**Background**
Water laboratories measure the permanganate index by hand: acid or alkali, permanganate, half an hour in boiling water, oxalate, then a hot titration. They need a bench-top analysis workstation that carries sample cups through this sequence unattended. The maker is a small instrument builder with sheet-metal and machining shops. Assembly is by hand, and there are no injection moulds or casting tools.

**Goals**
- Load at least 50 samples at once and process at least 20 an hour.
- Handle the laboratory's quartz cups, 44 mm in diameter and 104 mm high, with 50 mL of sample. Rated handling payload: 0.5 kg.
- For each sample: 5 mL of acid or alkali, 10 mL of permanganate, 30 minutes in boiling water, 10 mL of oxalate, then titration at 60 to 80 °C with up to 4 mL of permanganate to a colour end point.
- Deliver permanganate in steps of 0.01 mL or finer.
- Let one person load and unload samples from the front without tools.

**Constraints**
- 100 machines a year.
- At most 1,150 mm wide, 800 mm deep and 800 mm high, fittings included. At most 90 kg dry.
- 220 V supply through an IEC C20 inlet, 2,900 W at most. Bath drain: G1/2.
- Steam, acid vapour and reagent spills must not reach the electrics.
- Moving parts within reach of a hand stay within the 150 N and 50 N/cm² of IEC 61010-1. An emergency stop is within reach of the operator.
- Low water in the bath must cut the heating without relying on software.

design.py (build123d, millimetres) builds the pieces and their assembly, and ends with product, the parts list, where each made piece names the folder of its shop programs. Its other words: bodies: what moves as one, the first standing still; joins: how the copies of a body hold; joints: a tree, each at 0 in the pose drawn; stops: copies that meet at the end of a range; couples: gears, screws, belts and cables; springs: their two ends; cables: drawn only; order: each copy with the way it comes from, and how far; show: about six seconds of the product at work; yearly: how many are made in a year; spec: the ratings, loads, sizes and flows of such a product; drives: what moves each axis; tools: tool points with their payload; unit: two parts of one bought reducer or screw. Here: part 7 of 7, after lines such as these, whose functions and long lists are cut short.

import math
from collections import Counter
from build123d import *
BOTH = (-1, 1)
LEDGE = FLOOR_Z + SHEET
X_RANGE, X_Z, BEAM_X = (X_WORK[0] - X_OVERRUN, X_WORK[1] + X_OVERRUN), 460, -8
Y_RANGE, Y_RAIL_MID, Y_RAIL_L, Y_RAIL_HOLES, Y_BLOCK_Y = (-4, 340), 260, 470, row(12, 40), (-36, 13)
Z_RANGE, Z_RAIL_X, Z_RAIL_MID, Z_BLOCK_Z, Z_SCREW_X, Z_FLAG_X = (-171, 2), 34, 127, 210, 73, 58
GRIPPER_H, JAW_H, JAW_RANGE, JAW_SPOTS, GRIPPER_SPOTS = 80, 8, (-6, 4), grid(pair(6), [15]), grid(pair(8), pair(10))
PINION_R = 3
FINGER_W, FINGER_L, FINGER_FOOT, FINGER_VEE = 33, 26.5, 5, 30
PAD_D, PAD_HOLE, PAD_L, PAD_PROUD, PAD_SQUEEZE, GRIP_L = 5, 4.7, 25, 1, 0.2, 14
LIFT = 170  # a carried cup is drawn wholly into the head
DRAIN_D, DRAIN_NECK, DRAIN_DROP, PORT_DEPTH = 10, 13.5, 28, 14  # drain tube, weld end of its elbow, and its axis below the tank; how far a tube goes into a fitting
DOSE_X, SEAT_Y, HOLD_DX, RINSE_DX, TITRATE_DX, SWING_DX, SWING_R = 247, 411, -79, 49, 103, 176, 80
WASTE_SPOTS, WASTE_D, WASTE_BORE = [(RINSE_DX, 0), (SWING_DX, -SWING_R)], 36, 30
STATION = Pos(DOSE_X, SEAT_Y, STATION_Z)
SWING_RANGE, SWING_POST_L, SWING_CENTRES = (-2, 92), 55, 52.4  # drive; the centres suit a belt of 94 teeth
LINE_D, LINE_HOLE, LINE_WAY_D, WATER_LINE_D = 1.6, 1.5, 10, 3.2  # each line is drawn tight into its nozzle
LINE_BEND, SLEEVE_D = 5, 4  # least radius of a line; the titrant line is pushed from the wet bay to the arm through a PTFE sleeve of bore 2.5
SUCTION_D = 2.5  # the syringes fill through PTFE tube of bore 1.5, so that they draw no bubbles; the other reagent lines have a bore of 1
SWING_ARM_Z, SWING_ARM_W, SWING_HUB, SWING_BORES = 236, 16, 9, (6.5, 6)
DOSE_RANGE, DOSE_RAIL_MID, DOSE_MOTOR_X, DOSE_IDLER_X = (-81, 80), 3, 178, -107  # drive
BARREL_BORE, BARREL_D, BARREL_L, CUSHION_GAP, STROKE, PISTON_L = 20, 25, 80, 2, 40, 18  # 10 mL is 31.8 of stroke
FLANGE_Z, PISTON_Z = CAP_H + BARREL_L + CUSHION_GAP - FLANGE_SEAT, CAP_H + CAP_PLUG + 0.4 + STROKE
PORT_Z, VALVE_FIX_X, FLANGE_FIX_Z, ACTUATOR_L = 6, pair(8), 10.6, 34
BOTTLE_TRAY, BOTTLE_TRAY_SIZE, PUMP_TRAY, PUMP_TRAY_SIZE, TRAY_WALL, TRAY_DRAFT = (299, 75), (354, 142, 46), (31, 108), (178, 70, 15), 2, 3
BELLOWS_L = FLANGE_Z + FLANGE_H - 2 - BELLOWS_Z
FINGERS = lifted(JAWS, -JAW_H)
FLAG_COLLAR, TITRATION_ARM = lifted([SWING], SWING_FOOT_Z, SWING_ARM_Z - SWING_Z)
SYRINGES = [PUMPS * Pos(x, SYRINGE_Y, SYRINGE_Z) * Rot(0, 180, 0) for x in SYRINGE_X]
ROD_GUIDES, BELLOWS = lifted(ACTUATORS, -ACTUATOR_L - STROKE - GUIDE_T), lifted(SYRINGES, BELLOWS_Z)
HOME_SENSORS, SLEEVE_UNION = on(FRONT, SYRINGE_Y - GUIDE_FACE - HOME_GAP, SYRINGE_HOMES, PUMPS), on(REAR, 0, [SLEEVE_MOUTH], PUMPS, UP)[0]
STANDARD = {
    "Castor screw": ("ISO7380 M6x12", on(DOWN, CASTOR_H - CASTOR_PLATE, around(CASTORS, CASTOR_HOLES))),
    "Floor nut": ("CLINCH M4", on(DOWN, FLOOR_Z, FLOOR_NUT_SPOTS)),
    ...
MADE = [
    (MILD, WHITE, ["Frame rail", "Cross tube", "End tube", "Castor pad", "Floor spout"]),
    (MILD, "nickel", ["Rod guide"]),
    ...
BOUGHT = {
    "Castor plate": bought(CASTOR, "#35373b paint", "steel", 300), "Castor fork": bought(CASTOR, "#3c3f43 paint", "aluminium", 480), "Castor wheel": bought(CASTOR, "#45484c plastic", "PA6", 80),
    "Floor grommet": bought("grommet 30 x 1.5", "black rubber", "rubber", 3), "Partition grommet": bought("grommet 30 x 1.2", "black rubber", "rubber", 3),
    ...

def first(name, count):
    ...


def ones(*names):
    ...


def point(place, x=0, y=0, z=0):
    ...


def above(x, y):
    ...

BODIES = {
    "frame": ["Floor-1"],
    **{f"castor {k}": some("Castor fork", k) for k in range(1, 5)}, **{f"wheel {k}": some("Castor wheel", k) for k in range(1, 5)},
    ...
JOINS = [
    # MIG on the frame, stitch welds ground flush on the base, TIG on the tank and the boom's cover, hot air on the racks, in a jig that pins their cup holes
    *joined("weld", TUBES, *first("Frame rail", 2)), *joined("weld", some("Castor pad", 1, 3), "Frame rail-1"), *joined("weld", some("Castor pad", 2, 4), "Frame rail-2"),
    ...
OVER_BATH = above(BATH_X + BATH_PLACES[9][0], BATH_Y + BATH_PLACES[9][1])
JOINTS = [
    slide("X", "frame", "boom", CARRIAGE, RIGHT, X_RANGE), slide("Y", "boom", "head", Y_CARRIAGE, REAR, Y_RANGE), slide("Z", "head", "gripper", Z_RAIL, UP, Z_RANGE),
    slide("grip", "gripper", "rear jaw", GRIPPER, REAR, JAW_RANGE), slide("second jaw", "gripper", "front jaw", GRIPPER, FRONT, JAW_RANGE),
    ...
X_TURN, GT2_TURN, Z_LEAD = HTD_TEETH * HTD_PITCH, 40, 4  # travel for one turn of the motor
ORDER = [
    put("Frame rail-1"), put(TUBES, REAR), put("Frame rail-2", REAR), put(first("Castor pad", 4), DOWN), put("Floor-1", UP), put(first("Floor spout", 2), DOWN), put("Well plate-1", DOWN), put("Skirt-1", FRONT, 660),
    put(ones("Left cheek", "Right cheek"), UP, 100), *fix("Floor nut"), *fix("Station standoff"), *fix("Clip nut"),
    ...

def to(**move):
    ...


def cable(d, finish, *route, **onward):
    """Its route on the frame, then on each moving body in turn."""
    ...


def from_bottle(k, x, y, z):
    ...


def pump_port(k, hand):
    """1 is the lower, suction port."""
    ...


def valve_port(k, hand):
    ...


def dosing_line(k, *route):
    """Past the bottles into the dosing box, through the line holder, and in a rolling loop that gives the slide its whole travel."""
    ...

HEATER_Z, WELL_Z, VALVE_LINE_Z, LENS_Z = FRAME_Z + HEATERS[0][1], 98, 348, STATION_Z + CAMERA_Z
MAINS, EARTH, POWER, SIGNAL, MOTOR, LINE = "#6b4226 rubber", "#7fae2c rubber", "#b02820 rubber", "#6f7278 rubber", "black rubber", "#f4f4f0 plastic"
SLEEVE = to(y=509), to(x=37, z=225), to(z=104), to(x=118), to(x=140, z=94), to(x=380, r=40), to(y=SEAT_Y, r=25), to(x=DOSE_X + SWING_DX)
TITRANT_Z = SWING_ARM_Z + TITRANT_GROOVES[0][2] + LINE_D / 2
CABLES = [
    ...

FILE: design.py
    # the syringes' weep tubes end open over the pump tray, clear of the motors and too high to suck back
    *[cable(WATER_LINE_D, LINE, point(place, 0, 11, FLANGE_Z + FLANGE_FIX_Z), to(y=619), to(x=point(place)[0] + 15 * s, z=205), to(z=LEDGE + PUMP_TRAY_SIZE[2] + 1)) for place, s in zip(SYRINGES, BOTH)],
    # acid and alkali by pump, permanganate and oxalate by syringe, each in a line of its own
    *[cable(LINE_D, LINE, *from_bottle(bottle, 134 - 6 * k, 576, 330 + 3 * k), to(z=pump_port(k, 1)[2]), pump_port(k, 1)) for k, bottle in ((1, 0), (2, 3))],
    *[dosing_line(k, pump_port(k, -1), to(x=131 - 6 * k), to(z=326 + 3 * k)) for k in (1, 2)],
    *[cable(SUCTION_D, LINE, *from_bottle(2 - k, valve_port(k, 1)[0], 634 - 3 * k, VALVE_LINE_Z + 2), to(y=valve_port(k, 1)[1]), valve_port(k, 1)) for k in (0, 1)],
    dosing_line(0, valve_port(1, -1), to(z=VALVE_LINE_Z)),
    # Permanganate, inside a fixed sleeve from the pump panel to the top of the hollow shaft. With the arm lifted off, a new line is pushed through from the hatch; the deck stays on
    cable(SLEEVE_D, LINE, point(SLEEVE_UNION, z=PORT_DEPTH - 20), *SLEEVE, to(z=SWING_ARM_Z)),
    cable(LINE_D, LINE, valve_port(0, -1), to(z=VALVE_LINE_Z + 2), to(x=point(SLEEVE_UNION)[0], y=592), to(z=point(SLEEVE_UNION)[2]), *[{"r": 4 * SLEEVE_D, **corner} for corner in SLEEVE], to(z=150),
          titration_arm=[point(TITRATION_ARM), to(z=TITRANT_Z - 7), to(x=DOSE_X + SWING_DX - 7, z=TITRANT_Z), to(x=DOSE_X + SWING_DX - SWING_R, r=LINE_BEND), to(z=243)]),
]


DOSE_ML = 31.8  # stroke for 10 mL; a cup takes 50 mL of sample, and stands 53 deep in the bath with its liquid at 49
GRADES = {**dict.fromkeys(("Fitting nut", "Outlet nut", "Water inlet nut", "Waste cup nut", "Tank screw", "Lid pin", "Rack dome", "Finger screw",
                           "Gripper screw", "Gripper dowel", "Well fan screw", "Well fan nut", "Home sensor nut", "Valve screw", "Tie screw", "Tie washer", "Rod guide screw", "Sleeve union nut"),
                          {"material": "stainless steel", "finish": "stainless steel"}), **dict.fromkeys(("Barrel seal", "Barrel cushion", "Piston seal"), {"material": "rubber FKM"}),
          **dict.fromkeys(("Titrant keeper screw", "Line clip screw"), {"material": "stainless steel", "finish": "blackened steel"}),
          # clinch parts that go into stainless sheet are of the age-hardened kind
          **dict.fromkeys(("Surround nut", "Tank nut", "Lid pin nut", "Pump panel nut", "Pump nut", "Chain nut", "Earth stud"), {"material": "stainless steel 17-4PH", "finish": "stainless steel"})}
product = {
    "name": "Permanganate index analysis workstation",
    "yearly": 100,
    "pieces": {**{name: {"folder": name.lower().replace(" ", "_"), "material": material, "finish": finish} for material, finish, names in MADE for name in names},
               **BOUGHT, **{name: {"bought": size, **GRADES.get(name, {})} for name, (size, places) in STANDARD.items()}},
    "bodies": BODIES,
    "joins": JOINS,
    "joints": JOINTS,
    "stops": [{"joint": joint, "at": end, "between": between} for joint, span, pairs in (
        ("X", X_RANGE, (["X belt grip-1", "Stop pin-1"], ["X belt grip-1", "Stop pin-2"])), ("Y", Y_RANGE, (["Y carriage-1", "Stop pin-3"], ["Y carriage-1", "Stop pin-4"])),
        ("Z", Z_RANGE, (["Z slide-1", "Buffer-1"], ["Z slide-1", "Buffer-2"])), ("dosing slide", DOSE_RANGE, (["Dosing slide-1", "Stop pin-5"], ["Dosing slide-1", "Stop pin-6"])),
        ("grip", JAW_RANGE, [ones("Rear jaw", "Gripper")] * 2), *((f"syringe {k}", (0, STROKE), [[f"{name}-{k}", f"Actuator-{k}"] for name in ("Actuator rod", "Rod guide")]) for k in (1, 2)),
        ("titration arm", SWING_RANGE[1:], [["Flag pin-1", "Buffer-3"]])) for end, between in zip(span, pairs)],
    # The X and Y belts are cut to length and their ends meet in the clamp; all belts are drawn as plain loops
    "couples": [
        {"follows": "x motor", "drive": "X", "ratio": -360 / X_TURN, "between": ones("X pulley", "X belt grip"), "belt": "X belt-1"},
        {"follows": "x idler", "drive": "x motor", "between": ones("X idler", "X pulley"), "belt": "X belt-1"},
        {"follows": "y motor", "drive": "Y", "ratio": 360 / GT2_TURN, "between": ones("Pulley", "Belt clamp"), "belt": "Y belt-1"},
        {"follows": "y idler", "drive": "y motor", "between": ones("Idler wheel", "Pulley"), "belt": "Y belt-1"},
        {"follows": "z screw", "drive": "Z", "ratio": -360 / Z_LEAD, "between": ones("Lead screw", "Lead nut"), "unit": True},
        {"follows": "grip motor", "drive": "grip", "ratio": math.degrees(1 / PINION_R), "between": ones("Gripper pinion", "Rear jaw"), "unit": True},
        {"follows": "second jaw", "drive": "grip motor", "ratio": math.radians(PINION_R), "between": ones("Front jaw", "Gripper pinion"), "unit": True},
        {"follows": "dosing motor", "drive": "dosing slide", "ratio": 360 / GT2_TURN, "between": ["Pulley-2", "Belt clamp-2"], "belt": "Dosing belt-1"},
        {"follows": "dosing idler", "drive": "dosing motor", "between": ["Idler wheel-2", "Pulley-2"], "belt": "Dosing belt-1"},
        {"follows": "swing motor", "drive": "titration arm", "between": ["Pulley-3", "Swing pulley-1"], "belt": "Swing belt-1"},
    ],
    # Each bellows stretches between its foot under the flange and its cuff on the piston
    "springs": [{"copy": f"Bellows-{k}", "from": ["frame", point(place, z=BELLOWS_L)], "to": [f"piston {k}", point(place)]} for k, place in enumerate(BELLOWS, 1)],
    # Y and the dosing slide are rated by what a 6 mm belt bears; the drivers' current limits hold X to 100 N of the motor's 180, and Z to 95 of 110.
    #   On its driver's stall alarm the controller lifts the gripper. After a stop, X and Y have no brake, so the head can be pushed off a hand.
    "drives": [
        {"joint": "X", "by": ones("X motor", "X motor shaft"), "rated": 100, "peak": 100, "speed": 250},
        {"joint": "Y", "by": ones("Y motor", "Y motor shaft"), "rated": 26, "peak": 75, "speed": 200},
        {"joint": "Z", "by": ones("Z motor", "Z motor shaft"), "rated": 65, "peak": 95, "speed": 50, "brake": True},
        {"joint": "grip", "by": ones("Gripper", "Gripper pinion"), "rated": 15, "peak": 15, "speed": 30},
        {"joint": "dosing slide", "by": ones("Small motor", "Small motor shaft"), "rated": 26, "peak": 38, "speed": 100},
        {"joint": "titration arm", "by": ["Small motor-2", "Small motor shaft-2"], "rated": 0.55, "peak": 0.7, "speed": 45},
        *[{"joint": f"syringe {k}", "by": [f"Actuator-{k}", f"Actuator rod-{k}"], "rated": 150, "peak": 200, "speed": 5} for k in (1, 2)],
        *[{"joint": f"stirrer {k}", "by": [f"Stirrer motor-{k}", f"Stirrer shaft-{k}"], "rated": 0.01, "peak": 0.02, "speed": 4800} for k in (1, 2)],
    ],
    "tools": [{"on": "Gripper-1", "at": point(FINGERS[0], z=GRIP_L / 2 - FINGER_L), "payload_kg": 0.5}],

    # Rails. 220 V, 13 A: inlet, 16 A breaker, then the 24 V supply and two poles of the contactor. Behind the contactor, relay 1 feeds the three bath rods (10.9 A, 2.5 mm2)
    #   and relay 2 the band heater (0.55 A). The cut-out lies between contactor and relay 1, and is reset on the mains panel, where the breaker is tested and reset too.
    # Earth: from the inlet to bare studs on the mains panel and the electrical plate; from there to the terminals, the base, the rear cover and the cabinet shell, and by the heaters' cables
    #   to the stud in the tank's rim and the screw in the holding seat. The bath surround is bonded to shell and floor by its screws, on masked faces.
    # 24 V drives, 8 A peak, 1.5 mm2: supply, the contactor's other two poles, drivers 1 to 3. 24 V logic: controller board with gripper, stirrers and three fans (3 A fuse), valve board (2 A fuse).
    # 5 V, 0.3 A: a converter on each board.
    # Contactor coil, fed from the valve board: in series with the stop button, a switch that the low-water sensor in the tank's wall holds on without software, and a switch of the controller's,
    #   which it opens if a relay sticks. Any of them cuts heaters and X, Y, Z drives, and the Z brake closes. The gripper keeps its cup.
    # The stop button's second contact disables the small drivers and the stirrers and clears the valve board's outputs, the coil's too: releasing it starts nothing.
    # X, Y, Z motors with encoders and the Z brake: drivers 1, 2, 3, one hybrid cable each. The controller board commands drivers and gripper by RS485
    #   (Modbus RTU, addresses 1 to 4); the bus has 120 ohm on the board and in the gripper's plug, and is biased to idle at 0.25 V.
    # Stirrers, 0.13 A each: a socket and a four-core cable each on the controller board, which ramps them by PWM and holds 200 to 800 rpm by their tacho lines.
    # Dosing, swing and two syringe motors, 0.8 A each: four drivers on the controller board. Camera and controller: USB to the hub in the host socket.
    #   Each syringe runs on to its home sensor after a dose, with the valve set to the bottle; lost steps show in the count.
    # Valve board: outputs for two valves, three pumps, the lamps, two relays and the contactor; inputs for six slot sensors, two syringe home sensors,
    #   the level sensor, the low-water sensor and the four-wire probes of bath and holding seat, each read against a reference resistor.
    #   By the band heater's probe and relay 2 the controller holds the seat at a set 60 to 80 C; the heater's own thermostat only limits it.
    #   It keeps relay 2 off while relay 1 is on, so that band heater and rods never draw power together.
    # Plugs: every JST XH has 24 V on pin 1. Leads without it fit no XH: small steppers PH 6, host PH 5, board link PH 4, drivers' bus PH 3, bath probe ZH 4, seat probe ZH 5.
    #   Two sockets take no other plug: the low-water sensor's, Molex Micro-Fit 3.0 with 3 pins, and the one for stop button and contactor coil, Molex Mini-Fit Jr. with 6.
    "cables": CABLES,
    "order": ORDER,
    "show": [
        {"move": {**above(DOSE_X, SEAT_Y), "dosing slide": RINSE_DX}, "seconds": 1.2},
        {"move": {"Z": -LIFT, "syringe 2": DOSE_ML}, "seconds": 0.7},
        {"move": {"grip": JAW_RANGE[1]}, "seconds": 0.2},
        {"move": {"Z": 0, "cup": -LIFT}, "seconds": 0.6},
        {"move": {"dosing slide": 0}, "seconds": 0.4},
        {"move": {"syringe 1": DOSE_ML, "stirrer 1": 1440, "stirrer 2": 1440}, "seconds": 0.6, "steady": True},
        {"move": {"dosing slide": RINSE_DX, "titration arm": 90}, "seconds": 0.6},
        {"move": {"Z": -LIFT, "cup": 0}, "seconds": 0.6},
        {"move": {"grip": 0}, "seconds": 0.2},
        {"move": {"Z": 0}, "seconds": 0.6},
        {"move": {**OVER_BATH, "titration arm": 0}, "seconds": 0.9},
        {"move": {"Z": -LIFT}, "seconds": 0.7},
        {"move": {"grip": JAW_RANGE[1]}, "seconds": 0.2},
        {"move": {"Z": 0, "cup": -LIFT}, "seconds": 0.6},
    ],
    "spec": {"grams": 70000, "volts": 220, "watts": 2900, "mates": [["Drain valve-1", "G1/2"]], "hot": {**dict.fromkeys(first("Heater", 3), 110), "Band heater-1": 90},
             "flows": [{"of": "water", "bar": 0, "in": point(STATION, *spot, 80), "out": point(STATION, *spot, -38), "bore": 5} for spot in WASTE_SPOTS]},
}
